We need a remotely operated upper body for bomb-disposal vehicles, so the operator can work with two hands from a safe distance. That means two arms of seven axes each, a gripper on each, and a torso with two axes, turn and lean. Each hand must carry 5 kg with its arm stretched out level and the vehicle parked level, and must reach at least 850 mm from shoulder joint to fingertips. The torso should turn at least 150° each way and lean forward at least 50°. We'll build about ten a year.

It bolts to a flat 300 mm square patch of the vehicle's deck: four M8 on a 112 mm square and two 6 mm dowels 124 mm apart on the centre line, side to side. Stay under 45 kg. Without the arms, keep the body inside 600 mm wide and 750 mm high. The vehicle gives 48 V at up to 60 A, a CAN bus and two stop channels. If either channel opens, the arms must stay where they are and keep hold of what they carry. Leave an M6 thread on top for a camera of up to 1 kg.

The work is outdoors, in dust and showers, in air up to 40 °C. It's stop-and-go, not a production line: 50,000 full-load leans and as many lifts is a whole life. Operators handle small parts as well as loose, bulky stuff, so they must be able to change a gripper in the field within two minutes, with one hex key at most.

## Design

**What 5 kg at arm's length asks**

The links are 290 mm from lift hinge to elbow, 315 mm to the wrist, 136 mm to the tool face and 244 mm to the fingertips: 985 mm. The load sits between the jaws, 953 mm out, and gives 5 × 9.81 × 0.953 = 47 N m at the lift. I estimate 9 kg of arm, centred 0.43 m out, for another 38 N m. The lift must hold 85 N m.

The worst lean is 60° with both arms level ahead. The arms bring 2 × 85 = 170 N m. Their 28 kg, loads included, hang from hinges 0.316 m ahead of the hip and add 87 N m; the upper body adds about 32. That makes 290 N m.

Shoulder yaw looks unloaded until the torso leans. At 60°, with an arm out sideways, it carries (85 + 4) × sin 60° = 77 N m.

**Three choices that shape the body**

| Choice | Taken | Alternative | Why it loses |
|---|---|---|---|
| Lean, lift, elbow | Roller screw, rack and pinion | Strain wave module on the hinge | The 66 × 80 mm module gives 51 N m, just enough for the elbow. Scaled by the cube root of torque, the lift needs 78 × 95 mm and the lean 118 × 143 mm, lying across the hinge |
| Shoulder yaw | Module beside the axis, geared 32 to 54 | Module on the axis | 51 N m is short of 77, and it would block the lift's rack |
| Torso turn | Module beside the stand, geared 32 to 88 | Module under the torso | Its 8 mm bore can't pass the 11 mm supply trunk |

Screws let each motor sit in line with its rack, clear of the hinge. The lift's motor hangs under the shoulder and its 16 mm square rack rises through a 23 mm bore on the yaw axis. The price is a limited screw life.

**One ringed module in nine places, a shorter one in two**

Torso turn, shoulder yaws and all rolls share a 66 mm module: a 0.6 N m motor, a 120 to 1 strain wave set, a crossed roller bearing, a brake and a driver board. The wrist has a shorter version at 100 to 1. Whatever a module turns sits on the same kind of output: a 30 mm pilot, four M4 and two 5 mm dowels 21 mm apart. At the 70 N m peak each dowel takes 70 / 0.021 = 3.3 kN.

| Axis | Needs, N m | Rated, N m |
|---|---|---|
| Torso turn | inertia only | 130 |
| Torso lean | 290 | 320 |
| Shoulder yaw | 77 | 80 |
| Lift | 85 | 95 |
| Upper roll, elbow bent square | 47 | 51 |
| Elbow | 50 | 60 |
| Forearm roll, wrist bent square | 22 | 51 |
| Wrist | 22 | 27 |
| Tool roll | twist of the work | 51 |

**Pushing on a hinge with a rack**

A 0.75 N m motor on a 0.5 mm lead, at 0.66 efficiency, pushes 2π × 0.75 × 0.66 / 0.0005 = 6.2 kN. On the torso's 54 mm sector that is 335 N m. The arm pinions have a 21 mm pitch radius, so the lift's rating puts 95 / 0.021 = 4.5 kN on the teeth; they are hardened. The 25° teeth press the rack back with 4.5 × tan 25° = 2.1 kN. A 16 × 40 mm bronze pad takes that at 3.3 MPa, and a shim sets its 0.03 mm gap. The hinge's two bearings share about 5 kN, against 6.2 kN static each.

**Hands that come off**

An M6 screw and a double rack nut swing both fingers. The motor's 1.3 N m at 0.22 efficiency gives 1.8 kN, or 95 N at each pad. Holding 5 kg by friction needs 49 / (2 × 95) = 0.26, which rubber should give. One hand has narrow fingers for small parts, the other broad scoops. A hand-turned M64 collar holds the gripper. Three unequally spaced pins take the torque; they stand 9 mm while the thread engages 7.5 mm, so the collar catches only once they have entered. Spring pins carry power and signals.

**Pieces for ten robots a year**

Castings and mouldings would need tooling for at most 160 pieces a year, so the metal is cut from bar, plate and tube. Pockets therefore get cutter radii, and gears need free run-out for the hob.

| Pieces | Material | Process |
|---|---|---|
| Turret, fork, knuckles, neck, pedestal, wrist yoke | 7075-T6 | milled or turned |
| Column, waist, chest, gear cases, lids, module housings, drive cans | 6061-T6 | milled or turned |
| Arm tubes, shank, palm, fingers | 6061-T6, black anodised | turned or milled |
| Racks, sector, base wheel, hinge pins | 42CrMo4 | machined, induction hardened, fits ground |
| Arm and drive pinions, idlers, yaw gears | 16MnCr5 | hobbed, case-hardened, fits ground |
| Rack pads, guides, grip nuts | phosphor bronze | milled or turned |
| Board spacers, contact carriers, sensor gear | acetal | turned; the gear hobbed |
| Grip pads | NBR | laser-cut |

Reducers, frameless motors, roller screws, bearings, brakes, encoders, slip rings and connectors are bought.

**Power and leads through moving joints**

All axes at full speed draw an estimated 48 A; a supervisor slows them together above that. A 50 A fuse guards three 4 mm² cores to each pole. A slip ring carries them across the torso turn. Arm leads run through the hollow modules and cross lift and elbow on the hinge axis, outside the cheek, so their length hardly changes.

**Building and servicing it**

Modules and screw drives are built first. Then come stand, base case, pedestal, column, waist and chest. Each shoulder is built aside and its idler play set before its dowels go into the chest. Upper arms pin into the turrets and forearms into the forks; the wired wrists bolt on, and grippers and top housing follow. A module's rear plate and stator slide out as one, which bares the reducer's screws without breaking a bond.

**Check against the brief**

| Target | Verdict |
|---|---|
| Ten a year | Met: no piece needs a mould or die |
| 5 kg in each hand | Met by calculation with the arm out level: lift 85 of 95 N m and, at the 50° lean asked for, shoulder yaw 89 × sin 50° = 68 of 80. At 60° shoulder yaw has only 3 N m to spare, so not on a slope at full lean. That, the lean's 290 of 320 and the upper roll's 47 of 51 hang on my estimate of the arm: weigh it and redo the sums before release. The pads' grip on a wet load is to be tested |
| Reach 850 mm | Met: 985 mm |
| Turn 150°, lean 50° | Met: 170° and 60° |
| 45 kg | Met by estimate: 35 to 38 kg, so weigh the first one |
| 600 × 750 mm body | Met: about 500 × 660 mm, with turning shoulders, cable arches and the worst lean |
| Deck patch, bolts | Met: the base reaches 130 mm back from the centre, of 150; M8 holes on a 112 mm square, dowel holes 124 mm apart |
| 48 V, 60 A, CAN, two stops | Met: 48 A estimated |
| Holds on a stop | Met by calculation: either channel cuts the supply of sixteen spring-applied brakes, and the grip screws lock themselves. The hardest-worked brake, the lean's, sees at most 5.4 kN × 0.5 mm / 2π = 0.43 of its 0.5 N m |
| M6 for the camera | Met: 9 mm deep, in the block on the top lid |
| 50,000 leans and lifts | Met by calculation: a lean to 60° and back is 226 turns, at 170 to 290 N m with a cubic mean of 240, or 4.4 kN. (16 / 4.4)³ million turns are 210,000 leans for the torso's screw, and about half that with its bearing. The lift's screw, at 85 / 0.021 = 4.05 kN and 169 turns, lasts 366,000, likewise halved |
| Dust, showers, 40 °C | To be tested, once the rack's window is sealed and the motors' heat, without a fan, is worked out |
| Gripper change | To be tested: one set screw and the collar |

Trade-offs, the second still open:

- Shoulder yaw, upper roll and wrist put 46, 47 and 22 N m on reducers that give full life at 31, 31 and 16, so the full payload is for intermittent work.
- Below 26° of lift the rack's end stands out of its window, the likeliest way in for dirt. Above that the rack sinks below the window, so a wiper can't close it: it needs a flexible boot, which the model doesn't have yet.

Releasing a brake by hand needs the vehicle's 48 V. Someone caught by an arm must be freed from a dead vehicle too, so a charged 48 V battery pack that plugs into the base's supply socket and ends the CAN line there in the vehicle's place, and a spare 50 A fuse, must go out with every robot. The pack isn't in the model yet; it must leave both stop channels open, so the drives stay dead while a brake is released.

design.py (build123d, millimetres) builds the pieces and their assembly, and ends with product, the parts list, where each made piece names the folder of its shop programs. Its other words: bodies: what moves as one, the first standing still; joins: how the copies of a body hold; joints: a tree, each at 0 in the pose drawn; couples: gears, screws, belts and cables; cables: drawn only; order: each copy with the way it comes from, and how far; show: about six seconds of the product at work; stands: false if it is held, hung or bolted down; mounted: what a wall, door or bench holds; yearly: how many are made in a year; spec: the ratings, loads, sizes and flows of such a product; drives: what moves each axis; tools: tool points with their payload. Part 1 of 5:

FILE: design.py
"""Dual-arm torso manipulator: two torso axes, two arms of seven axes, two grippers."""
from collections import defaultdict
from contextlib import contextmanager
from math import acos, asin, atan2, copysign, cos, degrees, hypot, pi, radians, sin, tan

from build123d import *


# ---------------------------------------------------------------- skeleton
DECK = 520  # top of the shoulder frame over the bench
ROOT_X = 190  # arm roots from the middle
LIFT_UP = 40  # lift hinge over the deck
UPPER_ARM, FOREARM = 290, 315  # lift hinge to elbow, elbow to wrist
HIP_Y, HIP_Z = -28, 195  # torso pitch hinge
AXES = ("yaw", "lift", "upper roll", "elbow", "forearm roll", "wrist", "tool roll", "grip")
POSE = {"right": dict(zip(AXES, (-130, 15, 3, 77, 90, 89, -45, 10))), "left": dict(zip(AXES, (-84, -2, -17, 48, 80, -75, 0, 4)))}
LIMITS = {"lift": (-20, 95), "upper roll": (-170, 170), "elbow": (-25, 110), "forearm roll": (-170, 170), "wrist": (-105, 105), "tool roll": (-170, 170), "grip": (0, 50)}
YAW_LIMITS = {"right": (-240, -60), "left": (-120, 60)}

# ---------------------------------------------------------------- fits and screws
EASY, SLIP, CLOSE = 0.1, 0.04, 0.01  # off the shaft's diameter: wide pilot, pilot or bond, h5 pilot
SEAT, TIGHT, DRIVEN = 0.01, 0.03, 0.06  # onto it: k5 bearing seat, press fit, press fit for torque or in plastic
LEAD = 0.5  # lead-in chamfer
NIP = 0.1  # a clamped bearing ring stands this far proud of its seat
UNDER, OVER = 0.02, 0.02  # a dowel's hole is reamed under size where it is pressed, and over size where it slides
PITCH = {2: 0.4, 2.5: 0.45, 3: 0.5, 4: 0.7, 5: 0.8, 6: 1.0, 16: 1.5, 20: 1.5, 25: 1.5}
CLEAR = {2.5: 2.9, 3: 3.4, 4: 4.5, 5: 5.5, 6: 6.6, 8: 9}
CAP_HEAD = {2.5: 4.5, 3: 5.5, 4: 7, 5: 8.5, 6: 10}  # ISO 4762
BUTTON_HEAD = {2.5: 4.7, 3: 5.7, 4: 7.6, 5: 9.5}  # ISO 7380
SUNK_HEAD = 2.24  # ISO 10642: head over thread diameter
SUNK_UNDER = 0.2  # a countersunk head lies this far under a round wall

# ---------------------------------------------------------------- ringed module: output face on z = 0, body below
MODULE_D, MODULE_BORE = 66, 60
RINGS, RING_PITCH, RING_W, RING_DEEP = 5, 4.5, 2, 1
SEAM_AT, SEAM_W, SEAM_DEEP = 28, 1, 0.4  # the fine line round the plain half
OUT_BEARING = (30, 55, 10)  # crossed roller
ROTOR_BEARING = (15, 24, 5, 17.9)  # 6802 and its inner ring's diameter
HUB_BACK, HUB_PILOT = 13, 2  # output hub behind and before the output face
HUB_PILOT_PLAY = 0.06  # off the hub where it enters a link, which its two dowels locate
OUT_PCD, OUT_ANGLES, OUT_DOWEL, OUT_DOWEL_ANGLES, OUT_DOWEL_DEEP = 21, (30, 150, 210, 330), 5, (90, 270), 7  # four M4 and two hardened dowels
BOSS_D, BOSS_H, WEB = 40, 5, 10  # every link's boss on an output, and where its screw heads bear
RETAINER_T, RETAINER_PCD, TWELVE = 3, 60.5, range(0, 360, 30)
CUP = {False: 21.5, True: 8.5}  # flexspline depth: standard, and short for the wrist
SPLINE_W, SPLINE_PCD, SPLINE_ANGLES, SPLINE_PD, CUP_PCD, CUP_BOSS = 6.5, 54, range(15, 360, 30), 43.2, 20, 4  # strain wave set 17
CUP_BORE, CUP_PILOT = 13, 3  # the hub's h5 pilot centres the flexspline
CAM_BORE, SHAFT_BORE, TUBE_D, TUBE_BORE, TUBE_SEAT = 14, 12, 11, 9, 11.05
MOTOR_60 = {False: (60, 13, 4, 43, 33, 14), True: (60, 10, 4, 43, 33, 11)}  # diameter, stack, end winding, stator bore, rotor bore, rotor length
WAVE_WASHER, WAVE_ROOM = (20, 23.6, 0.75, 1.85, 4), 1  # bore, diameter, thickness of its three turns, free height, waves; its fitted height
FRONT_PLATE_T, ROTOR_AT, STACK_AT, REAR_BEARING_AT, REAR_PLATE_AT, REAR_FACE = 3, 9, 9.5, 23.5, 26.6, 31  # behind the circular spline
REAR_SCREW_AT, REAR_SCREWS = (REAR_PLATE_AT + REAR_FACE) / 2, (75, 195, 345)  # three radial M2.5 in the last ring hold the rear plate, one way only
SOCKET_L, SPIGOT_L, SPIGOT_BORE, RADIAL_AT = 8, 7.5, 51, 4.5  # the piece behind a module plugs in and takes six radial M3
SIX, WRIST_FIVE = (0, 60, 120, 180, 240, 300), (0, 60, 120, 240, 300)
BRAKE_D, BRAKE_T, BRAKE_PCD, BRAKE_BORE, BRAKE_FLATS = 45, 11, 39, 15, 14
THREE, OTHER_THREE = (90, 210, 330), (30, 150, 270)
SPACER_H, BOARD_D, BOARD_HOLE, BOARD_T = 5, 49, 16, 1.6
MOTOR_RING, MOTOR_RING_GAP = (BRAKE_BORE, 30, 3.2), 1.3  # under the board
OUTPUT_RING, TUBE_END, TUBE_FLAT = (TUBE_SEAT, 13.8, 4), 2.5, 5  # it slides onto the tube's flat, above the board, and the tube's bush keeps it there
LEAD_R, LEAD_SLOT = 24, 5  # way of the motor leads
BUS_AT, BUS_R, MOTOR_AT, PLUG_R, PLUG_MOUTH = 150, 17.8, 270, 12.8, 4.2  # a driver board's side-entry sockets: power opens inward, the motor's toward the flat
SIGNAL_IN_SPOT, SIGNAL_OUT_SPOT, TOOL_SPOT = (-11.8, -15.4), (-9.6, 16.9), (-19.4, -0.1)  # its top-entry sockets
SENSOR_SPOT, WRIST_SENSOR_SPOT = (7.1, 18.5), (-6, -15)  # plugs of the angle sensors' leads
CAP_L, CAP_T = 20, 2  # end cap of the hanging modules

# ---------------------------------------------------------------- screw drive: can's face on z = 0, rack above
CAN_D, CAN_L, CAN_WALL, CAN_CAP_T = 76, 38, 8, 3
MOTOR_70 = (70, 10, 5, 51, 40, 12)
CAN_STACK_AT, CAN_ROTOR_AT, CAN_LIP = 14, 13, 3.2
NUT_BEARING, CAN_PILOT = (25, 47, 12), 3  # four-point bearing; it stands proud as the pilot
CAN_PCD, CAN_ANGLES, NUT_ROOM = 56, (27, 153, 207, 333), 38
ROLLER_SCREW_D, ROLLER_LEAD, NUT_THREAD, NUT_L, NUT_COLLAR_D, NUT_COLLAR_L = 10, 0.5, 22, 19, 28, 4
ROLLER_SCREW_L, NUT_NOSE = {"Lift": 94, "Elbow": 77, "Torso": 144}, {"Lift": 10, "Elbow": 0, "Torso": 10}  # a nose holds longer rollers
GUARD_D, GUARD_L, CAN_LEAD_R = 20, 62, 26.5
MODULE, BACKLASH, FINGER_BACKLASH = 1.5, 0.06, 0.1  # off each gear's teeth: a mesh bears 0.16 of centre error and runout
FLANK, ARM_FLANK = 20, 25  # pressure angles; the steeper brings the thrust of lift and elbow onto their racks' backs 13.9 from the mesh
TOOTH = pi * MODULE
PINION_Z, PINION_W, SECTOR_Z, SECTOR_W = 28, 18, 72, 26
RACK_W, RACK_L, TORSO_RACK_W, TORSO_RACK_L, ELBOW_RACK_L, ELBOW_RACK_BACK = 16, 75, 24, 127, 82, 6
RACK_LUG, TORSO_STOP, ELBOW_STOP, BASE_STOP = (7, 8), 62, -28, 173  # the torso rack's lug, and the angles of the hard stops
STOP_PIN, ELBOW_STOP_R, BASE_STOP_R = (8, 20), 23, 52
RACK_LINE = RACK_W / 2 - MODULE
PINION_R, SECTOR_R = MODULE * PINION_Z / 2, MODULE * SECTOR_Z / 2
OFFSET = PINION_R + RACK_LINE  # a hinge from its screw's axis
MESH_AT = {"Lift": 7.5 * TOOTH, "Elbow": 5.5 * TOOTH, "Torso": 18.5 * TOOTH}  # from the rack's end, hinge at 0
PAD_T, PAD_L, PAD_SCREWS, PAD_GAP = 3.8, 40, 24, 0.03  # centred on the mesh, a pad covers the line of the teeth's thrust both ways
SHIM_T = 0.2  # picked from 0.1 to 0.3 to give the pad its gap
PAD_BACK, ELBOW_PAD_BACK = [back + PAD_GAP + PAD_T + SHIM_T for back in (RACK_W / 2, ELBOW_RACK_BACK)]
RACK_GROOVE, RACK_GROOVE_DEEP = (-5.5, -0.5), 2.5  # along each side of the lift's rack
GUIDE_D, GUIDE_HEAD, GUIDE_TONGUE, GUIDE_GAP, SIDE_GAP = 12, (14, 1.5), 4.7, 0.05, 0.3  # a guide in each cheek of the turret reaches into it
GUIDE_AT = (RACK_GROOVE[0] + GUIDE_GAP + GUIDE_TONGUE / 2, 19)

# ---------------------------------------------------------------- hinges
EAR_R, EAR_Y, CHEEK_R, CHEEK_IN, CHEEK_OUT = 18.5, 16, 22, 17, 31
PIN_D, PIN_FLAT, SPACER_D, HINGE_BEARING = 14, 6.4, 18, (12, 32, 14, 18.4)  # 4201
PIN_SCREWS = {"Hinge": (12.5, 10), "Hip": (17, 6)}  # a pin's two set screws: from the middle, length
KNUCKLE_CABLE = 16.5  # the leads' cross hole over a knuckle's face
EAR_DOWEL, EAR_DOWEL_PCD, EAR_DOWEL_ANGLES = 5, 26, (0, 120, 240)
HINGE_CAP_D, HINGE_CAP_T, HINGE_CAP_PCD, HINGE_BOSS_D, HINGE_BOSS_H = 43, 2.5, 37.5, 18, 9
SENSOR_D, SENSOR_T, MAGNET_D, MAGNET_T = 13, 5, 6, 3
MAGNET_RELIEF, MAGNET_SEAT = 9, 0.5  # air round the magnet keeps the steel pin from shorting its field; a shallow seat centres it
INBOARD = {"right": -1, "left": 1}  # along an arm's hinges: the lift's sensor looks inboard, the elbow's outboard

# ---------------------------------------------------------------- yaw stages: z = 0 on the lid
CASE_R, CASE_HALF, CASE_L, CASE_H, LID_T, CASE_FLOOR = 45, 48, 124, 33, 5, 18
CASE_RIB, CASE_RIB_W = 49, 12  # the rib on the outboard side
GEAR_LOW, GEAR_HIGH, GEAR_WEB, GEAR_TOP, YAW_SEAT = -17.5, -5.5, -13, 2, -23
DRIVE_FACE = GEAR_LOW - BOSS_H
YAW_Z, BASE_WHEEL_Z, DRIVE_Z, IDLER_Z, SENSOR_Z = 54, 88, 32, 20, 20
YAW_CENTRES, BASE_CENTRES = 78, MODULE * (BASE_WHEEL_Z + DRIVE_Z) / 2
IDLER_TO_YAW, IDLER_TO_DRIVE = MODULE * (IDLER_Z + YAW_Z) / 2, MODULE * (IDLER_Z + DRIVE_Z) / 2
IDLER_ANGLE = acos((IDLER_TO_YAW ** 2 + YAW_CENTRES ** 2 - IDLER_TO_DRIVE ** 2) / (2 * IDLER_TO_YAW * YAW_CENTRES))
IDLER_AT = (IDLER_TO_YAW * cos(IDLER_ANGLE), IDLER_TO_YAW * sin(IDLER_ANGLE))
IDLER_PIN, IDLER_BORE, IDLER_BUSH_L, IDLER_THROW = 7.98, 10, 12, 0.15  # an f7 journal, off centre to set the teeth's play
IDLER_SEAT, FLOOR_HOLE, LID_HOLE = (IDLER_AT[0] - IDLER_THROW, IDLER_AT[1]), 10, 6
SENSOR_GEAR_AT = tuple(MODULE * (BASE_WHEEL_Z + SENSOR_Z) / 2 * f(radians(75)) for f in (cos, sin))
SENSOR_GEAR_END = SENSOR_T + 1.5 - CASE_H
YAW_BEARING, BASE_BEARING = (40, 65, 10), (60, 90, 13)  # crossed roller
YAW_HUB_D, NECK_PCD, YAW_RETAINER_PCD, RACK_WAY = 72, 31.5, 75, 23
NECK_D, NECK_FLANGE_T, CAN_DROP = 33, 7, 62
WIPER, WIPER_TOP = (ROLLER_SCREW_D, 24, 4), -40
YAW_RING, YAW_RING_AT = (45, 54, 2), 0.3 - CASE_H - RETAINER_T
READ_HEAD_AT, READ_HEAD_FOOT, READ_HEAD_SCREWS = -45, 7, [(46.5, 0), (53, 0)]
LID_SCREWS = [(x, s * y) for x, y in ((31, 37), (64, 43)) for s in (-1, 1)]
TURRET_D, TURRET_PLATE, TURRET_TOP, TURRET_BACK = 80, 10, 70, -25
TURRET_SCREWS = [(x, y) for x in (-30, 30) for y in (-8, 8)]
HOOD_T, HOOD_GAP, HOOD_END, FILLER_TOP, HOOD_SCREWS = 2.5, 0.5, 15, 59.5, [(-1, 44), (-1, 54)]  # the hood lies over the lift's pinion, in the knuckle's slot
EAR_WAIST = 13.5  # the root knuckle's ears pass the cover here

# ---------------------------------------------------------------- base and torso
BASE_W, BASE_T, BASE_BOLTS = 140, 8, 112
BASE_DECK, BASE_CASE_R, BASE_NOSE_R, BASE_HUB_D = 138, 73, 40, 104
STAND_D, STAND_FLANGE_D, STAND_FLANGE_T, STAND_PCD, SOCKET_Z, SPINDLE_PCD, SPINDLE_BORE = 90, 112, 8, 101, 33, 49, 40
SOCKET_AT, FUSE_AT, GLAND_AT, GLAND_Z, SOCKET_THREAD, FUSE_THREAD = 150, 210, 30, 30, 25, 20
SPINDLE_FLANGE_D, SPINDLE_END = 70, YAW_SEAT - BASE_BEARING[2] - 8
SLIP_RING_D, SLIP_RING_L, SLIP_RING_FLANGE, SLIP_RING_SCREWS = 54, 56, 3, (63, (60, 180, 300))  # it hangs under the spindle
SLIP_RING_TAIL, SLIP_RING_CLAMP, STAY_UNDER = (26, 16), 5, 45  # its leads' two clamps, and the screw that keeps it from turning
BASE_LID_SCREWS = [(x, s * y) for x, y in ((58, 47), (80, 40)) for s in (-1, 1)] + [(42, 70)]
FOOT_D, FOOT_TOP, FOOT_PCD, FOOT_ANGLES = 112, 148, 90, (25, 50, 130, 155, 230, 310)
PEDESTAL_HALF, PEDESTAL_TOP = 21, HIP_Z + 13
SECTOR_DOWELS, SECTOR_DOWEL = [(30, 3), (24, -13)], 8  # from the hinge
FOOT_CABLE, COLUMN_CABLE = (36, 1), (-22, 278)  # the trunk's ways through the foot and the column's side
CORE_D, TRUNK_D = 3.4, 11  # a 4 mm2 core; six of them round the signal cores, in a braid
TRUNK_BEND, TRUNK_LEAN = 38, 63  # radius and steepest angle of its S bend from the slip ring into the foot
FOOT_RELIEF_X, FOOT_RELIEF_DEEP, FOOT_LINER_LIP = 22, 3, 0.5  # the trunk bends in a relief under the foot; the liner's end keeps it off the roof's edge
SPINE_Y = HIP_Y + SECTOR_R + RACK_LINE  # axis of the torso's screw
COLUMN_FRONT, COLUMN_BACK, COLUMN_TOP = -50, SPINE_Y + PAD_BACK, 344
COLUMN_HALF, COLUMN_FOOT_HALF, COLUMN_INSIDE, COLUMN_FOOT, BACK_T = 46, 40, 34, HIP_Z - 13, 6.5
BACK_SCREWS = [(s * x, z) for s in (-1, 1) for x, z in ((31, 189), (31, 210), (39, 325))]
WAIST_TOP, WAIST_HALF, WAIST_FLOOR, WAIST_BACK, CHEST_FRONT, TORSO_CAN_Z = 394, 47, 354, 76, -60, 350.5
WAIST_SCREWS = [(x, y) for x in (-39.5, 39.5) for y in (-28, 2)]
CHEST_HALF, CHEST_FLANGE, CHEST_CABLES = 49, 406, 420
CHEST_SCREWS = [(x, y) for x in (-40, 40) for y in (-53.5, 68)]
FRAME_DOWEL, FRAME_DOWEL_DEEP = 5, 8
COLUMN_DOWELS, WAIST_DOWELS, CASE_DOWELS = [[(-u, v), (u, v)] for u, v in ((39.5, -13), (32, 71.5), (40, -24))]
FRAME_TOP = DECK - LID_T
PLATE_HALF, PLATE_H, PLATE_END_H, PLATE_FOOT_HALF, PLATE_T = 156, 64, 25, 56, 4
PLATE_CHEST_SCREWS = [(x, DECK - h) for x in (-43, 43) for h in (36, 62)]
PLATE_CASE_SCREWS = [(x, -h) for x in (118, 150) for h in (12, 23)]
HOUSING_W, HOUSING_FRONT, HOUSING_BACK, HOUSING_H, HOUSING_CORNER, HOUSING_FLOOR, TOP_LID_T = 180, -38, 58, 68, 15, 5, 3
HOUSING_Y = (HOUSING_FRONT + HOUSING_BACK) / 2
HOUSING_SCREWS = [(x, y) for x in (-43, 43) for y in (-42.5, 42.5)]
TOP_LID_SCREWS = [(x, HOUSING_Y + y) for x in (-79, 79) for y in (-37, 37)]
GLANDS = {"right": (-54, DECK + 45), "left": (54, DECK + 45)}
HOUSING_DRIVERS = {"right lift": (-56, -4), "torso pitch": (0, -4), "left lift": (56, -4)}
HOUSING_CABLE_Y, HOUSING_TRUNK_X = 32, 20
MAIN_BOARD, STANDOFF_H = (132, 64), 25
STANDOFFS = [(s * x, y) for s in (-1, 1) for x, y in ((34, -27), (62, 29))]
MAIN_BOARD_Y, SUPPLY_PLUG, STOP_PLUG, RELEASE_PLUG = 1, (-19.3, 7.4), (8, 28), (-8, 28)
SUPPLY_PITCH = 5.7  # of the Mega-Fit supply plug's contacts
BRANCHES = {name: (s * x, y) for s, side, odd in ((-1, "right", "torso yaw"), (1, "left", "torso pitch"))  # the Main board's fused outlets, by the first driver that each feeds
            for name, x, y in ((f"{side} yaw", 61, 20), (odd, 61, 11.7), (f"{side} lift", 61, 3.4), (f"{side} upper roll", 57.3, -8.4), (f"{side} forearm roll", 57.3, -23.8))}
SIGNAL_OUTLETS = {name: (copysign(35.7, x), y) if "roll" in name else (copysign(37.8, x), y + 0.5) for name, (x, y) in BRANCHES.items() if "forearm" not in name}
PLUG_PEGS = [(x + s * apart, y - 3.15) for (x, y), apart in [(SUPPLY_PLUG, 10.9), *[(spot, 6.15) for name, spot in BRANCHES.items() if "roll" in name]] for s in (-1, 1)]  # of the Mega-Fit headers
RELEASE_SWITCHES = {"Release button": (-28, DECK + 45), "Release selector": (-4, DECK + 45)}  # in the top housing's back
MOUNT_W, MOUNT_H, CLAMP_X, CLAMP_W, CLAMP_H, MOUNT_DEEP = 50, 15, 35, 20, 23, 30

# ---------------------------------------------------------------- arm: x along each link from its hinge
UPPER_ROLL_AT, SKIRT_END, ELBOW_CAN_AT = 45, 60, 214
TUBE_OD, TUBE_ID, SLEEVE_FROM, SLEEVE_TO, SLEEVE_CABLE = 72, 68, 61, 168, 156
FORK_FLANGE, FORK_HALF, FORK_UNDER, FORK_FLOOR, KEEL, TONGUE_FROM, TONGUE_HALF = 8, 35, -18.3, -6.5, -23.5, 37, 8.4
HATCH_AT, FORK_CLIP, TURRET_CLIP = 60, (14, 2), (-14, 20)  # the leads leave the upper arm outboard; the screws of their clips
FORK_TOP = ((0, 34), (UPPER_ARM - ELBOW_CAN_AT - 5, 49))  # the slope on which the cover lies
COVER_L, COVER_SCREWS = 78, [(x, y) for x in (14, 44) for y in (-24, 24)]
FOREARM_ROLL_AT, COLLAR_T, FLANGE_T, FLANGE_PCD, FLANGE_CORNER = 74, 6, 4, 78.6, 4  # six-sided flanges, a screw in each corner
FLANGE_BORE, FLANGE_PILOT, BOND_L = 62, 2, 14
YOKE_NEAR, YOKE_FAR, YOKE_WEB, YOKE_CABLE = 48, 56, 6, (-27, 0)  # the yoke's flange before the wrist, and its cable slot
WRIST_FACE, YOKE_T, YOKE_DOME, BRACKET_T, COLLAR_FROM, TOOL_FACE = 31, 12, 3.5, 8, 34, 136
BRACKET_WEB, BRACKET_GROOVE, BRACKET_CABLE = 9, 7.5, 41  # the screws' seat and the groove's floor over the output; the lead's hole
BRACKET_COVER_T, BRACKET_COVER_SCREWS = 1.5, [(x, s * z) for x, z in ((-15, 15), (44, 15)) for s in (-1, 1)]
LINE_PLUG = (7, 9, 25)  # joins the tool roll's lead to the arm's, in the forearm's tube

# ---------------------------------------------------------------- gripper: z from the tool face, x the way it opens
COUPLING_THREAD, COUPLING_PITCH, COUPLING_FACE, COUPLING_PILOT, KEY_PCD, KEY_ANGLES = 64, 1.5, 32, 50, 55.6, (0, 110, 250)
KEY_PIN, KEY_DEEP, LOCK_THREAD_FROM = (3, 16), 7, 24.5  # the keys stand 9 and the thread engages 7.5: it catches only once they have entered
LOCK_D, LOCK_FROM, LOCK_TO, LOCK_FLUTES, LOCK_SCREW = 73, 12, 60, 12, (38, [15])
CONTACT_FACE, CONTACT_FLANGE, CONTACT_KEY = 15, 2, (2, 6.3)  # each half has a key: its width, and its way's floor from the axis
CARRIER_PIN, CARRIER_PIN_AT = (2.5, 8), (BRAKE_PCD / 2, 0)  # the contact carrier fits the shank one way only
CAPSULE_D, CAPSULE_L, CAPSULE_STUB = 8, 16, 2  # the tool roll's slip ring
SHANK_D, SHANK_FLANGE_D, SHANK_FLANGE_T, SHANK_BACK, SHANK_END = 56, 61.6, 11, COUPLING_FACE - 3, 79
GRIP_MOTOR_D, GRIP_MOTOR_L, GRIP_MOTOR_PCD, GRIP_MOTOR_FACE = 32, 45, 26, 75
PALM_HALF, PALM_Y, PALM_SLOT, PALM_FLANGE, PALM_FLOOR = 34, 21, 12.1, 88, 95
THRUST_WASHER, THRUST_BEARING, LEAD_FLANGE_T = (14, 26, 1.5), (10, 24, 4), 6
LEAD_FLANGE = SHANK_END + THRUST_WASHER[2]
THRUST_AT = LEAD_FLANGE + LEAD_FLANGE_T
PALM_SCREWS = [(x, y) for x in (-21.5, 21.5) for y in (-6, 6)]
FINGER_X, FINGER_Z, FINGER_W, FINGER_R, FINGER_SEAT = 19, 114, 24, 10.5, 22
FINGER_TEETH, FINGER_PINION_W, FINGER_PIN, FINGER_DOWEL = 24, 16, 6, (0, 6.8)  # module 1
FINGER_BORE = FINGER_PIN - UNDER
NUT_RACK_L, NUT_RACK_MESH = 22, 5.5 * pi
JAW_L, JAW_T, JAW_FROM, JAW_KNEE, JAW_SCREWS, PAD_RUBBER = 130, 7, 16, 56, [(0, 24), (0, 35)], 2
FINGER_JAW_W, FINGER_TIP_L, SCOOP_W, SCOOP_TIP_W = 30, 32, 58, 14
RIB, RIB_FROM, RIB_PITCH, TIP_PAD_L, TIP_GROOVE = (20, 4, 3), 14, 18, 9, 12  # ribs and a groove seat round work

DOWELS = {"Ear dowel": (EAR_DOWEL, 2 * EAR_Y), "Sector dowel": (SECTOR_DOWEL, 40), "Frame dowel": (FRAME_DOWEL, 2 * FRAME_DOWEL_DEEP), "Finger dowel": (3, FINGER_W), "Finger pin": (FINGER_PIN, 40), "Carrier pin": CARRIER_PIN}
HARD_DOWELS = {"Output dowel": (OUT_DOWEL, 12), "Key pin": KEY_PIN, "Stop pin": STOP_PIN}
GROMMETS = {"Cap grommet": (7, 11, CAP_T), "Can grommet": (4, 6.2, CAN_CAP_T), "Chest grommet": (17, 20, 4), "Hatch grommet": (8, 11, 11.5), "Trunk grommet": (TRUNK_D + 1, 20, HOUSING_FLOOR)}  # bore, hole, length
CAP_BOOT = (8, 11, CAP_T, 20)  # a grommet with a tapered tail
LINERS = {"Cable liner": (TUBE_D, TUBE_D, 1.5, 8), "Bracket liner": (TUBE_D, TUBE_D, 1.5, BRACKET_GROOVE - HUB_PILOT), "Yoke liner": (21, 8, 1, YOKE_WEB), "Trunk liner": (26, 20, 1.5, 8)}  # length and width of the hole, wall, depth
CLIPS, CLIP_T, CLIP_LEG = {"Sleeve clip": 8, "Lead clip": 6.5}, 1.2, 12
UP, DOWN = (Align.CENTER, Align.CENTER, Align.MIN), (Align.CENTER, Align.CENTER, Align.MAX)


# ================================================================ sketches and features
def ring(pcd, angles, centre=(0, 0)):
    return [(centre[0] + pcd / 2 * cos(radians(a)), centre[1] + pcd / 2 * sin(radians(a))) for a in angles]


def turn(*corners):
    """Revolves (radius, z) corners about Z; a third number chamfers that corner."""
    points = []
    for k, (r, z, *cut) in enumerate(corners):
        for other in (corners[k - 1], corners[(k + 1) % len(corners)]) if cut else ():
            share = cut[0] / hypot(other[0] - r, other[1] - z)
            points.append((r + (other[0] - r) * share, 0, z + (other[1] - z) * share))
        if not cut:
            points.append((r, 0, z))
    revolve(Face(Wire.make_polygon(points)), Axis.Z)


def outline(*corners):
    """A flat polygon; a third number rounds that corner."""
    face = Face(Wire.make_polygon([c[:2] for c in corners]))
    for u, v, *radius in corners:
        if radius:
            face = face.fillet_2d(radius[0], [face.vertices().sort_by_distance((u, v, 0))[0]])
    return face


def belt(*wheels):
    """The outline of a belt laid anticlockwise round (u, v, radius) wheels; radius 0 is a corner."""
    runs = []
    for (u0, v0, r0), (u1, v1, r1) in zip(wheels, wheels[1:] + wheels[:1]):
        a = atan2(v1 - v0, u1 - u0) - pi / 2 + asin((r0 - r1) / hypot(u1 - u0, v1 - v0))
        runs.append((Vector(u0 + r0 * cos(a), v0 + r0 * sin(a)), Vector(u1 + r1 * cos(a), v1 + r1 * sin(a)), r1))
    edges = []
    for (start, end, r), (onward, _, _) in zip(runs, runs[1:] + runs[:1]):
        edges += [Edge.make_line(start, end)] + ([Edge.make_tangent_arc(end, end - start, onward)] if r else [])
    return Face(Wire(edges))


def oblong(u0, u1, v0, v1, radius=0):
    return outline(*[(u, v, radius) if radius else (u, v) for u, v in ((u0, v0), (u1, v0), (u1, v1), (u0, v1))])


def disc(d, u=0, v=0):
    return Face(Wire.make_circle(d / 2, Plane((u, v, 0))))


def slot(length, width):
    """A round-ended slot along u."""
    return belt(*[(s * (length - width) / 2, 0, width / 2) for s in (-1, 1)]) if length > width else disc(width)


def both_sides(*half):
    """An outline that is symmetric about v, from its right half."""
    return outline(*half, *[(-u, *rest) for u, *rest in reversed(half)])


def slab(sketch, axis, start, end, mode=Mode.ADD):
    """Extrudes a sketch along an axis; (u, v) is (y, z) for X, (x, z) for Y and (x, y) for Z."""
    plane = {"X": Plane.YZ.offset(start), "Y": Plane.XZ.offset(-start), "Z": Plane.XY.offset(start)}[axis]
    extrude(plane * sketch, end - start, dir=tuple(float(axis == a) for a in "XYZ"), mode=mode)


def on(normal, level, spots=((0, 0),)):
    """Places on a face that looks along +X ... -Z, each with its z pointing out; spots as in slab."""
    axis, sign = "XYZ".index(normal[1]), int(normal[0] + "1")
    return [Plane((*s[:axis], level, *s[axis:]), z_dir=tuple(sign * (k == axis) for k in range(3))).location for s in spots]


def round_wall(d, z, angles=SIX):
    return [Rot(0, 0, a) * Pos(d / 2, 0, z) * Rot(0, 90, 0) for a in angles]


def drill(places, d, depth):
    with Locations(*places):
        Cylinder(d / 2, depth, align=DOWN, mode=Mode.SUBTRACT)


def tap(places, m, depth):
    """A blind thread, with the tap drill's run-out under it."""
    drill(places, m, depth)
    drill(places, m - PITCH[m], depth + 2 * PITCH[m])


def liner_hole(name, place, depth):
    """The hole for a liner that stands on this place."""
    extrude(place * slot(*LINERS[name][:2]), depth, dir=place.z_axis.direction, mode=Mode.SUBTRACT)


def ream(places, d, depth, fit=-UNDER):
    """A blind dowel hole, with the drill's run-out under it."""
    drill(places, d + fit, depth)
    drill(places, d - 0.2, depth + 1.5)


def sink(places, d, top):
    with Locations(*places):
        Cone(d / 2, top / 2, (top - d) / 2, align=DOWN, mode=Mode.SUBTRACT)


def seat(places, d, depth):
    """A bore that fits, with its lead-in."""
    drill(places, d, depth)
    sink(places, d, d + 2 * LEAD)


def radial_sinks(d, z, angles=SIX, m=3):
    drill(round_wall(d + 1, z, angles), CLEAR[m], 4.5)
    sink(round_wall(d + 1, z, angles), CLEAR[m], m * SUNK_HEAD + 2 * SUNK_UNDER + 1)


def tooth_gaps(teeth, low, high, module=MODULE, backlash=BACKLASH, which=None, angle=FLANK):
    """Involute gaps; a tooth stands on +x."""
    r = module * teeth / 2
    base, root, tip = r * cos(radians(angle)), r - 1.25 * module, r + module + 0.1
    involute = lambda a: tan(a) - a
    half = lambda q: (pi * module / 2 + backlash) / (2 * r) - involute(radians(angle)) + involute(acos(min(base / q, 1)))
    flank = lambda q, side: Vector(q * cos(half(q)), side * q * sin(half(q)), low)
    foot = max(base, root + 0.3 * module)
    floor = lambda side: Vector(root, side * (flank(foot, 1).Y - 0.25 * module), low)
    edges = [Edge.make_line(floor(-1), floor(1)), Edge.make_three_point_arc(flank(tip, -1), (tip, 0, low), flank(tip, 1))]
    for side in (-1, 1):
        edges += [Edge.make_line(floor(side), flank(foot, side)), Edge.make_three_point_arc(flank(foot, side), flank(r, side), flank(tip, side))]
    gap = Face(Wire(edges))
    extrude([Rot(0, 0, (k + 0.5) * 360 / teeth) * gap for k in which or range(teeth)], high - low, dir=(0, 0, 1), clean=False, mode=Mode.SUBTRACT)


def rack_gaps(line, length, module=MODULE, backlash=BACKLASH, side=1, angle=FLANK):
    """Rack gaps along z, facing +x or -x; the first lies half a pitch from z = 0."""
    half = lambda x: (pi * module / 2 + backlash) / 2 + (x - line) * tan(radians(angle))
    root, tip = line - 1.25 * module, line + module + 0.1
    gap = Plane.XZ * outline(*[(side * x, s * half(x)) for x, s in ((root, -1), (tip, -1), (tip, 1), (root, 1))])
    extrude([Pos(0, 0, (k + 0.5) * pi * module) * gap for k in range(round(length / (pi * module)))], 15, both=True, mode=Mode.SUBTRACT)


def output_boss(stock=0):
    """Corners of the boss with which a turned link sits on a module's output."""
    pilot, r = OUT_BEARING[0] / 2 - stock, (BOSS_D - SLIP) / 2
    return [(TUBE_D / 2, HUB_PILOT), (pilot, HUB_PILOT), (pilot, -stock, LEAD + 2 * stock), (r, -stock, LEAD + stock), (r, BOSS_H)]


def output_holes(face=Location(), blind=False, stock=0):
    dowels = [face * p for p in on("-Z", -stock, ring(OUT_PCD, OUT_DOWEL_ANGLES))]
    drill([face * p for p in on("-Z", -stock, ring(OUT_PCD, OUT_ANGLES))], CLEAR[4], WEB + stock)
    if blind:
        ream(dowels, OUT_DOWEL, 7.3, OVER)
    else:
        drill(dowels, OUT_DOWEL + (-2 * stock if stock else OVER), WEB + stock)


def spigot(face, depth, angles=SIX):
    """A milled link's plug for a module's back, with the board's room; z points into the module."""
    add(face * Solid.make_cylinder((MODULE_BORE - SLIP) / 2, SPIGOT_L - LEAD))
    add(face * Pos(0, 0, SPIGOT_L - LEAD) * Solid.make_cone((MODULE_BORE - SLIP) / 2, (MODULE_BORE - SLIP) / 2 - LEAD, LEAD))
    drill([face * Pos(0, 0, SPIGOT_L)], SPIGOT_BORE, SPIGOT_L + depth)
    drill([face * p for p in round_wall(MODULE_BORE, RADIAL_AT, angles)], 3, 6)


def brake_flats(low, high):
    """Two flats that drive a brake's disc and let it float."""
    for side in (-1, 1):
        slab(oblong(side * (BRAKE_FLATS - 0.1) / 2, side * BRAKE_BORE / 2, -4, 4), "Z", low, high, Mode.SUBTRACT)


def spline_back(short=False):
    return -(HUB_BACK + CUP[short] + SPLINE_W)


def shorter(short):
    """What the wrist's shorter motor saves behind the circular spline."""
    return MOTOR_60[False][1] - MOTOR_60[short][1]


def module_length(short=False):
    return REAR_FACE - shorter(short) + SOCKET_L - spline_back(short)


def board_at(short=False):
    """The board's underside behind the circular spline."""
    return REAR_FACE - shorter(short) + BRAKE_T + (0 if short else SPACER_H)


# ================================================================ ringed module
def ring_groove(r, z, width, deep=RING_DEEP):
    """Corners of a groove in a turned wall, from z on."""
    return [(r, z), (r - deep, z), (r - deep, z + width), (r, z + width)]


def rear_screws_at(short):
    return spline_back(short) + shorter(short) - REAR_SCREW_AT


def module_housing(short):
    r, end, spline = MODULE_D / 2, -module_length(short), spline_back(short) + SPLINE_W
    seam = [] if short else ring_groove(r, -SEAM_AT, -SEAM_W, SEAM_DEEP)
    grooves = [corner for k in reversed(range(RINGS)) for corner in ring_groove(r, rear_screws_at(short) + RING_W / 2 + k * RING_PITCH, -RING_W)]
    with BuildPart() as housing:
        turn((OUT_BEARING[1] / 2, -NIP, LEAD), (r, -NIP, LEAD), *seam, *grooves, (r, end, 0.3), (MODULE_BORE / 2, end, LEAD),
             (MODULE_BORE / 2, spline), (23.5, spline), (23.5, -OUT_BEARING[2]), (OUT_BEARING[1] / 2, -OUT_BEARING[2]))
        tap(on("+Z", 0, ring(RETAINER_PCD, TWELVE)), 2.5, 6)
        tap(on("-Z", spline, ring(SPLINE_PCD, SPLINE_ANGLES)), 3, 7.5)
        radial_sinks(MODULE_D, end + RADIAL_AT, WRIST_FIVE if short else SIX)
        radial_sinks(MODULE_D, rear_screws_at(short), [a - 90 * short for a in REAR_SCREWS], 2.5)
    return housing.part


def make_module_housing():
    return module_housing(False)


def make_wrist_housing():
    return module_housing(True)


def make_bearing_retainer():
    with BuildPart() as retainer:  # the rebate squeezes an O-ring 40 x 1.5 by 15% onto the link's boss: a dust seal for the bearing
        turn((21.25, 0), (MODULE_D / 2, 0, LEAD), (MODULE_D / 2, RETAINER_T, 0.3), (20.2, RETAINER_T, 0.3), (20.2, 1.8), (21.25, 1.8))
        drill(on("+Z", RETAINER_T, ring(RETAINER_PCD, TWELVE)), CLEAR[2.5], RETAINER_T)
    return retainer.part


def make_output_hub():
    r, shoulder, pilot, end = (OUT_BEARING[0] - CLOSE) / 2, -OUT_BEARING[2], (CUP_BORE - CLOSE) / 2, -HUB_BACK - CUP_PILOT
    nose = (OUT_BEARING[0] - HUB_PILOT_PLAY) / 2
    with BuildPart() as hub:
        turn((TUBE_SEAT / 2, HUB_PILOT - NIP, LEAD), (nose, HUB_PILOT - NIP, LEAD), (nose, 0), (r, -LEAD), (r, shoulder), (17.5, shoulder), (17.5, shoulder - 2.6), (13.5, shoulder - 2.6), (13.5, -HUB_BACK),
             (pilot, -HUB_BACK), (pilot, end, 0.3), (TUBE_SEAT / 2, end, 0.3))
        tap(on("+Z", HUB_PILOT, ring(OUT_PCD, OUT_ANGLES)), 4, 10)
        ream(on("+Z", HUB_PILOT, ring(OUT_PCD, OUT_DOWEL_ANGLES)), OUT_DOWEL, OUT_DOWEL_DEEP)
        tap(on("-Z", -HUB_BACK, ring(CUP_PCD, SIX)), 4, 7.2)
    return hub.part


def wire_tube(short):
    end, r = spline_back(short) - board_at(short) - BOARD_T - TUBE_END, TUBE_D / 2
    with BuildPart() as tube:
        turn((TUBE_BORE / 2, HUB_PILOT - LEAD), (r, HUB_PILOT - LEAD), (r, end), (TUBE_BORE / 2, end))
        slab(oblong(TUBE_FLAT, r, -r, r), "Z", end, end + OUTPUT_RING[2], Mode.SUBTRACT)
    return tube.part


def make_module_wire_tube():
    return wire_tube(False)


def make_wrist_wire_tube():
    return wire_tube(True)


def make_front_plate():  # z = 0 on the circular spline; twelve lugs keep it square on its way down the bore
    r, race, lugs = (MODULE_BORE - CLOSE) / 2, ROTOR_BEARING[1] / 2, 0.5 - STACK_AT
    with BuildPart() as plate:
        turn((23, 0), (r, 0, LEAD), (r, lugs), (28.4, lugs), (28.4, -FRONT_PLATE_T), (14.5, -FRONT_PLATE_T), (14.5, -7), (race, -7, LEAD), (race, -2), (10.5, -2), (10.5, -0.8), (23, -0.8))
        for spot in ring(SPLINE_PCD + 3, SPLINE_ANGLES):
            slab(disc(9, *spot), "Z", lugs, -FRONT_PLATE_T, Mode.SUBTRACT)
        drill(on("+Z", 0, ring(SPLINE_PCD, SPLINE_ANGLES)), CLEAR[3], FRONT_PLATE_T)
    return plate.part


def make_rear_plate():  # the stator is bonded into its rim, and the two slide out as one; a wave washer preloads the bearings beyond the wave generator's thrust
    r, race, rim, floor = (MODULE_BORE - SLIP / 2) / 2, ROTOR_BEARING[1] / 2, -STACK_AT - MOTOR_60[False][1], -REAR_BEARING_AT - ROTOR_BEARING[2] - WAVE_ROOM
    boss, cup = floor + ROTOR_BEARING[2], MOTOR_60[False][0] / 2 - 2 + EASY
    with BuildPart() as plate:
        turn((cup, rim), (r, rim, LEAD), (r, -REAR_FACE, 0.3), (9.8, -REAR_FACE), (9.8, floor), (race, floor), (race, boss, LEAD), (14.5, boss), (14.5, -REAR_PLATE_AT), (cup, -REAR_PLATE_AT))
        tap(round_wall(MODULE_BORE, -REAR_SCREW_AT, REAR_SCREWS), 2.5, 6)
        drill(on("-Z", -REAR_FACE, ring(BRAKE_PCD, THREE)), 2.5, REAR_FACE - REAR_PLATE_AT)
        slab(belt((0, -LEAD_R, LEAD_SLOT / 2), (0, -MODULE_D, LEAD_SLOT / 2)), "Z", -REAR_FACE, rim, Mode.SUBTRACT)
    return plate.part


def rotor_shaft(short):
    end, journal, drum = MOTOR_RING_GAP - board_at(short), (ROTOR_BEARING[0] + SEAT) / 2, (MOTOR_60[short][4] - SLIP) / 2
    front, back, cam, tail = -ROTOR_AT, -ROTOR_AT - MOTOR_60[short][5], (CAM_BORE + DRIVEN) / 2, (BRAKE_BORE - SLIP) / 2
    shoulder, rear = shorter(short) - REAR_BEARING_AT, shorter(short) - REAR_FACE
    with BuildPart() as shaft:
        turn((SHAFT_BORE / 2, 6), (cam, 6, 0.3), (cam, 0), (journal, 0), (journal, -7), (8.75, -7), (8.75, front + 1), (18, front + 1), (18, front), (drum, front),
             (drum, back, LEAD), (8.75, back), (8.75, shoulder), (journal, shoulder), (journal, rear + 1), (tail, rear), (tail, end, 0.3), (SHAFT_BORE / 2, end))
        brake_flats(end, rear - 0.9)
    return shaft.part


def make_module_rotor_shaft():
    return rotor_shaft(False)


def make_wrist_rotor_shaft():
    return rotor_shaft(True)


def make_board_spacer():
    with BuildPart() as spacer:
        turn((16.5, 0, 0.3), (BRAKE_D / 2, 0, 0.3), (BRAKE_D / 2, SPACER_H, 0.3), (16.5, SPACER_H, 0.3))
        drill(on("+Z", SPACER_H, ring(BRAKE_PCD, THREE)), CLEAR[2.5], SPACER_H)
    return spacer.part


def make_driver_board():  # the flat lets the motor's leads pass
    with BuildPart() as board:
        Cylinder(BOARD_D / 2, BOARD_T, align=UP)
        slab(oblong(-20, 20, -30, -BRAKE_D / 2), "Z", 0, BOARD_T, Mode.SUBTRACT)
        drill(on("+Z", BOARD_T), BOARD_HOLE, BOARD_T)
        drill(on("+Z", BOARD_T, ring(BRAKE_PCD, THREE)), 2.7, BOARD_T)
    return board.part


def make_wrist_sensor_board():  # reads the wrist's output ring from the brake's back
    with BuildPart() as board:
        Cylinder(BRAKE_D / 2, BOARD_T, align=UP)
        drill(on("+Z", BOARD_T), BOARD_HOLE, BOARD_T)
        drill(on("+Z", BOARD_T, ring(BRAKE_PCD, THREE)), 2.7, BOARD_T)
    return board.part

def plug_corners():
    """Corners of a turned piece's plug for a module's back, which lies on z = 0."""
    return [(SPIGOT_BORE / 2, SPIGOT_L, LEAD), ((MODULE_BORE - SLIP) / 2, SPIGOT_L, LEAD), ((MODULE_BORE - SLIP) / 2, 0)]


def cap_outlet():
    return on("-Z", -CAP_L, ring(20, [180 - BUS_AT]))


def make_module_cap():
    with BuildPart() as cap:
        turn(*plug_corners(), (MODULE_D / 2, 0, LEAD), (MODULE_D / 2, -CAP_L, 2.5), (0, -CAP_L), (0, CAP_T - CAP_L), (SPIGOT_BORE / 2, CAP_T - CAP_L))
        drill(round_wall(MODULE_BORE, RADIAL_AT), 3, 6)
        drill(cap_outlet(), *GROMMETS["Cap grommet"][1:])
    return cap.part


# ================================================================ screw drive and hinge
def make_drive_can():
    r, bore, race, lip = CAN_D / 2, MOTOR_70[0] / 2, NUT_BEARING[1] / 2, CAN_PILOT - NUT_BEARING[2]
    with BuildPart() as can:
        turn((race, -NIP, LEAD), (r, -NIP, 2), (r, -CAN_L, 0.3), (bore, -CAN_L, LEAD), (bore, -CAN_STACK_AT), (bore - 1, -CAN_STACK_AT), (bore - 1, -CAN_WALL),
             (race + 2.3, -CAN_WALL), (race + 2.3, lip - CAN_LIP), (race - 2.3, lip - CAN_LIP), (race - 2.3, lip), (race, lip))
        drill(on("+Z", 0, ring(CAN_PCD, CAN_ANGLES)), 4, CAN_WALL)
        radial_sinks(CAN_D, RADIAL_AT - CAN_L)
    return can.part


def make_nut_hub():  # the roller nut's M22 x 1 body screws in and clamps the bearing
    journal, drum, tail, shoulder = (NUT_BEARING[0] + SEAT) / 2, (MOTOR_70[4] - SLIP) / 2, (BRAKE_BORE - SLIP) / 2, CAN_PILOT - NUT_BEARING[2]
    front, back, bore, thread = -CAN_ROTOR_AT, -CAN_ROTOR_AT - MOTOR_70[5], ROLLER_SCREW_D / 2 + 0.3, CAN_PILOT - NUT_L - 2
    with BuildPart() as hub:
        turn((NUT_THREAD / 2, CAN_PILOT - NIP), (journal, CAN_PILOT - NIP, LEAD), (journal, shoulder), (15, shoulder), (15, front + 1), (drum + 0.7, front + 1), (drum + 0.7, front), (drum, front), (drum, back, LEAD),
             (tail, back), (tail, 1 - CAN_L, 0.3), (bore, 1 - CAN_L), (bore, thread - 2.5), (NUT_THREAD / 2 - 0.5, thread - 2.5), (NUT_THREAD / 2 - 0.5, thread), (NUT_THREAD / 2, thread))
        brake_flats(-CAN_L, BRAKE_T - CAN_L - 0.9)
    return hub.part


def can_plug_corners():
    """Corners of the plug for a drive can's back, which lies on z = 0."""
    r = (MOTOR_70[0] - EASY) / 2
    return [(7, 0), (30.5, 0), (30.5, SPIGOT_L), (r, SPIGOT_L, LEAD), (r, 0), (CAN_D / 2, 0, 0.3)]


def make_can_cap():
    r = (GUARD_D - 3 - SLIP) / 2
    with BuildPart() as cap:
        turn(*can_plug_corners(), (CAN_D / 2, -CAN_CAP_T, 2), (r, -CAN_CAP_T), (r, -CAN_CAP_T - 10, LEAD), (7, -CAN_CAP_T - 10))
        drill(round_wall(MOTOR_70[0], RADIAL_AT), 3, 6)
        drill(on("+Z", 0, ring(BRAKE_PCD, THREE)), CLEAR[2.5], CAN_CAP_T)
        drill(on("+Z", 0, [(-CAN_LEAD_R, 0)]), *GROMMETS["Can grommet"][1:])
    return cap.part


def make_screw_guard():
    with BuildPart() as guard:
        turn((GUARD_D / 2 - 1.5, 0, LEAD), (GUARD_D / 2, 0), (GUARD_D / 2, -GUARD_L, LEAD), (0, -GUARD_L), (0, 3 - GUARD_L), (GUARD_D / 2 - 1.5, 3 - GUARD_L))
        drill(on("-Z", -GUARD_L, [(6, 0)]), 1.5, 3)  # drain and vent
    return guard.part


def rack(width, length, teeth, stock, back=RACK_W / 2, lug=None, grooved=False, angle=ARM_FLANK):
    """Its back is ground after hardening."""
    with BuildPart() as bar:
        slab(oblong(-back - stock, RACK_W / 2, 0, length), "Y", -width / 2, width / 2)
        if lug:
            slab(oblong(-back - lug[0], -back, 0, lug[1]), "Y", -width / 2, width / 2)
        for side in (-1, 1) if grooved else ():
            slab(oblong(*RACK_GROOVE, side * (width / 2 - RACK_GROOVE_DEEP), side * width), "Z", 0, length, Mode.SUBTRACT)
        tap(on("-Z", 0), 6, 12)
        if teeth:
            rack_gaps(RACK_LINE, length, angle=angle)
    return bar.part


def make_rack(teeth=True, stock=0):
    return rack(RACK_W, RACK_L, teeth, stock, grooved=True)


def make_elbow_rack(teeth=True, stock=0):
    return rack(RACK_W, ELBOW_RACK_L, teeth, stock, ELBOW_RACK_BACK)


def make_torso_rack(teeth=True, stock=0):  # its lug lands on the Column back's ledge and ends the bow
    return rack(TORSO_RACK_W, TORSO_RACK_L, teeth, stock, lug=RACK_LUG, angle=FLANK)


def pad_spots(middle=0):
    return [(0, middle + s * PAD_SCREWS / 2) for s in (-1, 1)]


def make_rack_pad():  # takes the teeth's thrust behind the rack
    with BuildPart() as pad:
        slab(oblong(-RACK_W / 2, RACK_W / 2, -PAD_L / 2, PAD_L / 2, 2), "Z", 0, PAD_T)
        drill(on("+Z", PAD_T, pad_spots()), 3, PAD_T)
    return pad.part


def make_rack_guide(milled=True):  # z = 0 on the cheek, an s6 fit in it; above 70 degrees of lift its tongue keeps the rack from tipping off the pad
    r, head, shoulder = (GUIDE_D + TIGHT) / 2, GUIDE_HEAD[0] / 2 - SIDE_GAP, RACK_W / 2 + SIDE_GAP - CHEEK_OUT
    tip = shoulder - RACK_GROOVE_DEEP
    with BuildPart() as guide:
        turn((0, 0), (head, 0, 0.3), (head, -GUIDE_HEAD[1]), (r, -GUIDE_HEAD[1]), (r, CHEEK_IN - CHEEK_OUT), (r - 0.2, CHEEK_IN - CHEEK_OUT - 1), (r - 0.2, tip, 0.3), (0, tip))
        for side in (-1, 1) if milled else ():
            slab(oblong(side * GUIDE_TONGUE / 2, side * GUIDE_D, -GUIDE_D, GUIDE_D), "Z", tip, shoulder, Mode.SUBTRACT)
    return guide.part


def make_pinion(teeth=True, stock=0):  # three dowels take its torque to the knuckle
    half = PINION_W / 2 - SLIP
    with BuildPart() as pinion:
        turn((PIN_D / 2 - stock, -half, LEAD + stock), (PINION_R + MODULE, -half), (PINION_R + MODULE, half), (PIN_D / 2 - stock, half, LEAD + stock))
        drill(on("+Z", half, ring(EAR_DOWEL_PCD, EAR_DOWEL_ANGLES)), EAR_DOWEL - 2 * stock, PINION_W)
        if teeth:
            tooth_gaps(PINION_Z, -half, half, angle=ARM_FLANK)
    return pinion.part


def make_sector(teeth=True, stock=0):
    half = SECTOR_W / 2 - SLIP
    with BuildPart() as sector:
        slab(disc(2 * (SECTOR_R + MODULE)), "Z", -half, half)
        slab(outline((-10.5, -27, 6), (60, -27), (60, 60), (17, 60), (-10.5, 10, 6)), "Z", -half, half, Mode.INTERSECT)
        drill(on("+Z", half), PIN_D - 2 * stock, SECTOR_W)
        drill(on("+Z", half, SECTOR_DOWELS), SECTOR_DOWEL - 2 * stock, SECTOR_W)
        if teeth:
            tooth_gaps(SECTOR_Z, -half, half, which=range(-7, 16))
    return sector.part


def hinge_pin(kind, half, stock):  # slides in with its near bearing and the angle sensor's magnet; two set screws bear on its flats
    near, far, middle = [d / 2 + stock for d in (HINGE_BEARING[0] + SEAT, HINGE_BEARING[0] - CLOSE, PIN_D - CLOSE)]
    shoulder, pocket, floor = half - HINGE_BEARING[2], (MAGNET_D + EASY) / 2, half - MAGNET_T
    with BuildPart() as pin:
        turn((0, -half), (far, -half, LEAD + stock), (far, -shoulder), (middle, -shoulder, 0.3 + stock), (middle, shoulder, 0.3 + stock), (near, shoulder), (near, half, LEAD + stock),
             (MAGNET_RELIEF / 2, half), (MAGNET_RELIEF / 2, floor + MAGNET_SEAT), (pocket, floor + MAGNET_SEAT), (pocket, floor), (0, floor))
        for z in (-PIN_SCREWS[kind][0], PIN_SCREWS[kind][0]):
            slab(oblong(PIN_FLAT, PIN_D, z - 2.5, z + 2.5), "X", -PIN_D, PIN_D, Mode.SUBTRACT)
    return pin.part


def make_hinge_pin(stock=0):
    return hinge_pin("Hinge", CHEEK_OUT, stock)


def make_hip_pin(stock=0):
    return hinge_pin("Hip", COLUMN_FOOT_HALF, stock)


def make_hip_spacer():
    length = COLUMN_FOOT_HALF - HINGE_BEARING[2] - PEDESTAL_HALF
    with BuildPart() as spacer:
        turn((PIN_D / 2 + 0.05, 0, 0.3), (SPACER_D / 2, 0), (SPACER_D / 2, length), (PIN_D / 2 + 0.05, length, 0.3))
    return spacer.part


def make_hinge_cap():  # holds the angle sensor
    with BuildPart() as cap:
        turn((13.5, 0), (HINGE_CAP_D / 2, 0), (HINGE_CAP_D / 2, HINGE_CAP_T, LEAD), (HINGE_BOSS_D / 2, HINGE_CAP_T), (HINGE_BOSS_D / 2, HINGE_BOSS_H, 1), (4.5, HINGE_BOSS_H),
             (4.5, 1.5 + SENSOR_T), (SENSOR_D / 2, 1.5 + SENSOR_T), (SENSOR_D / 2, 0.6, 0.3), (13.5, 0.6))
        drill(on("+Z", HINGE_CAP_T, ring(HINGE_CAP_PCD, THREE)), CLEAR[2.5], HINGE_CAP_T)
    return cap.part


def make_blind_cap():
    with BuildPart() as cap:
        turn((13.5, 0), (HINGE_CAP_D / 2, 0), (HINGE_CAP_D / 2, HINGE_CAP_T, LEAD), (0, HINGE_CAP_T), (0, 0.6), (13.5, 0.6))
        drill(on("+Z", HINGE_CAP_T, ring(HINGE_CAP_PCD, THREE)), CLEAR[2.5], HINGE_CAP_T)
    return cap.part


def cheek_faces(hinge, half):
    """The two outer faces of a fork whose hinge is the z axis of a place."""
    return [hinge * Pos(0, 0, half), hinge * Rot(0, 180, 0) * Pos(0, 0, half)]


def hinge_seats(hinge, half):
    """One bore through both cheeks; the bearings stand on the pin's shoulders, and the two caps locate them."""
    for face in cheek_faces(hinge, half):
        seat([face], HINGE_BEARING[1], half)
        tap([face * p for p in on("+Z", 0, ring(HINGE_CAP_PCD, THREE))], 2.5, 6.5)


def knuckle_hinge(height):
    """The hinge of a knuckle that stands on a module's output: x points at the module."""
    return Plane((0, 0, height), x_dir=(0, 0, -1), z_dir=(0, 1, 0)).location


def knuckle_ears(height):
    slab(oblong(-PINION_W / 2, PINION_W / 2, WEB, height + 30), "X", -40, 40, Mode.SUBTRACT)
    faces, apart = cheek_faces(knuckle_hinge(height), EAR_Y), PIN_SCREWS["Hinge"][0]
    seat(faces, PIN_D, EAR_Y)
    drill([faces[0] * Pos(*p) for p in ring(EAR_DOWEL_PCD, EAR_DOWEL_ANGLES)], EAR_DOWEL - UNDER, 2 * EAR_Y)
    drill(on("+X", 20, [(-apart, height), (apart, height)]), 4, 20)
    drill(on("+Y", 40, [(0, KNUCKLE_CABLE)]), TUBE_D, 80)
    output_holes(blind=True)


# ================================================================ base and torso
def make_base_plate():  # four M8 and two 6 mm dowels hold it to the bench
    with BuildPart() as plate:
        slab(oblong(-BASE_W / 2, BASE_W / 2, -BASE_W / 2, BASE_W / 2, 10), "Z", 0, BASE_T)
        drill(on("+Z", BASE_T, [(x * BASE_BOLTS / 2, y * BASE_BOLTS / 2) for x in (-1, 1) for y in (-1, 1)]), CLEAR[8], BASE_T)
        drill(on("+Z", BASE_T, ring(124, (0, 180))), 6, BASE_T)
        drill(on("-Z", 0, ring(STAND_PCD, SIX)), CLEAR[5], BASE_T)
        sink(on("-Z", 0, ring(STAND_PCD, SIX)), CLEAR[5], 5 * SUNK_HEAD + 2 * SUNK_UNDER)
    return plate.part


SLIP_RING = Pos(0, 0, BASE_DECK + SPINDLE_END)


def stay_screw():
    return round_wall(STAND_D, BASE_DECK + SPINDLE_END - STAY_UNDER, [0])


def make_stand():  # its lip clamps the torso bearing's outer ring
    top, r, flange, race = BASE_DECK - CASE_H, STAND_D / 2, STAND_FLANGE_D / 2, BASE_BEARING[1] / 2
    lip = BASE_DECK + YAW_SEAT - BASE_BEARING[2]
    with BuildPart() as stand:
        turn((r - 4, BASE_T, LEAD), (flange, BASE_T, LEAD), (flange, BASE_T + STAND_FLANGE_T), (r, BASE_T + STAND_FLANGE_T), (r, top - STAND_FLANGE_T), (flange, top - STAND_FLANGE_T), (flange, top - NIP, LEAD), (race, top - NIP, LEAD), (race, lip), (r - 4, lip))
        drill(on("-Z", BASE_T, ring(STAND_PCD, SIX)), 5, STAND_FLANGE_T)
        drill(on("+Z", top, ring(STAND_PCD, THREE + OTHER_THREE)), CLEAR[5], top)  # a hex key passes the lower flange
        drill(round_wall(STAND_D, SOCKET_Z, [SOCKET_AT]), SOCKET_THREAD, 8)
        drill(round_wall(STAND_D, SOCKET_Z, [FUSE_AT]), FUSE_THREAD, 7)
        drill(round_wall(STAND_D, GLAND_Z, [GLAND_AT]), 16, 6)
        drill(stay_screw(), 4, 5)
    return stand.part


def gear_case_seats(bearing, centres):
    """Seats for the output bearing and for the module, whose bearing the floor retains."""
    seat(on("-Z", -CASE_H), bearing[1], CASE_H + YAW_SEAT)
    drill(on("-Z", -CASE_H), bearing[1] - 9, CASE_H)
    seat(on("-Z", -CASE_H, [(centres, 0)]), MODULE_D + 0.1, CASE_H + DRIVE_FACE)
    drill(on("-Z", -CASE_H, [(centres, 0)]), 50, CASE_H)
    slab(disc(MODULE_D, centres), "Z", DRIVE_FACE + RETAINER_T, 0, Mode.SUBTRACT)
    drill(on("+Z", DRIVE_FACE + RETAINER_T, ring(RETAINER_PCD, TWELVE, (centres, 0))), CLEAR[2.5], RETAINER_T)


def base_outline():
    return belt((0, 0, BASE_CASE_R), (BASE_CENTRES, 0, BASE_NOSE_R), (*SENSOR_GEAR_AT, 22))


def make_base_case():  # x points at the module
    with BuildPart() as case:
        slab(base_outline(), "Z", -CASE_H, -LID_T)
        slab(disc(2 * BASE_CASE_R - 8), "Z", -CASE_FLOOR, 0, Mode.SUBTRACT)
        slab(disc(68, BASE_CENTRES), "Z", -CASE_FLOOR, 0, Mode.SUBTRACT)
        drill(on("+Z", 0, [SENSOR_GEAR_AT]), MODULE * (SENSOR_Z + 3), CASE_FLOOR)
        drill(on("+Z", 0, [SENSOR_GEAR_AT]), FLOOR_HOLE, CASE_H)
        drill(on("-Z", -CASE_H, [SENSOR_GEAR_AT]), SENSOR_D, SENSOR_T)
        drill(on("+Z", 0, [(0, -BASE_STOP_R)]), STOP_PIN[0] - UNDER, CASE_H)
        gear_case_seats(BASE_BEARING, BASE_CENTRES)
        drill(on("+Z", -CASE_FLOOR, ring(STAND_PCD, SIX)), 5, CASE_H)
        tap(on("+Z", -LID_T, BASE_LID_SCREWS), 3, 7)
    return case.part


def lid_holes(spots):
    drill(on("+Z", 0, spots), CLEAR[3], LID_T)
    sink(on("+Z", 0, spots), CLEAR[3], 3 * SUNK_HEAD)


def make_base_lid():
    with BuildPart() as lid:
        slab(base_outline(), "Z", -LID_T, 0)
        drill(on("+Z", 0), BASE_HUB_D + 1, LID_T)
        drill(on("+Z", 0, [SENSOR_GEAR_AT]), LID_HOLE, LID_T)
        lid_holes(BASE_LID_SCREWS)
    return lid.part


def output_gear(count, bearing, hub_d, well_d, bore_d, screws, teeth, stock):
    """A gear that sits on a crossed roller bearing's inner ring and carries the next link on its hub; both pilots and their faces are ground."""
    tip, hub, pilot, land = MODULE * (count / 2 + 1), (hub_d - SLIP) / 2 + stock, bearing[0] / 2 - stock, bearing[0] / 2 + 5
    low, high = YAW_SEAT - stock, GEAR_TOP + stock
    turn((bore_d / 2, YAW_SEAT + 2), (pilot, YAW_SEAT + 2), (pilot, low, LEAD + 2 * stock), (land, low), (land, GEAR_LOW), (tip, GEAR_LOW), (tip, GEAR_HIGH), (hub, GEAR_HIGH),
         (hub, high, LEAD + 2 * stock), (well_d / 2, high, LEAD + stock), (well_d / 2, GEAR_WEB), (bore_d / 2, GEAR_WEB))
    drill(on("+Z", GEAR_WEB, screws), CLEAR[4], 8)
    if teeth:
        tooth_gaps(count, GEAR_LOW, GEAR_HIGH)
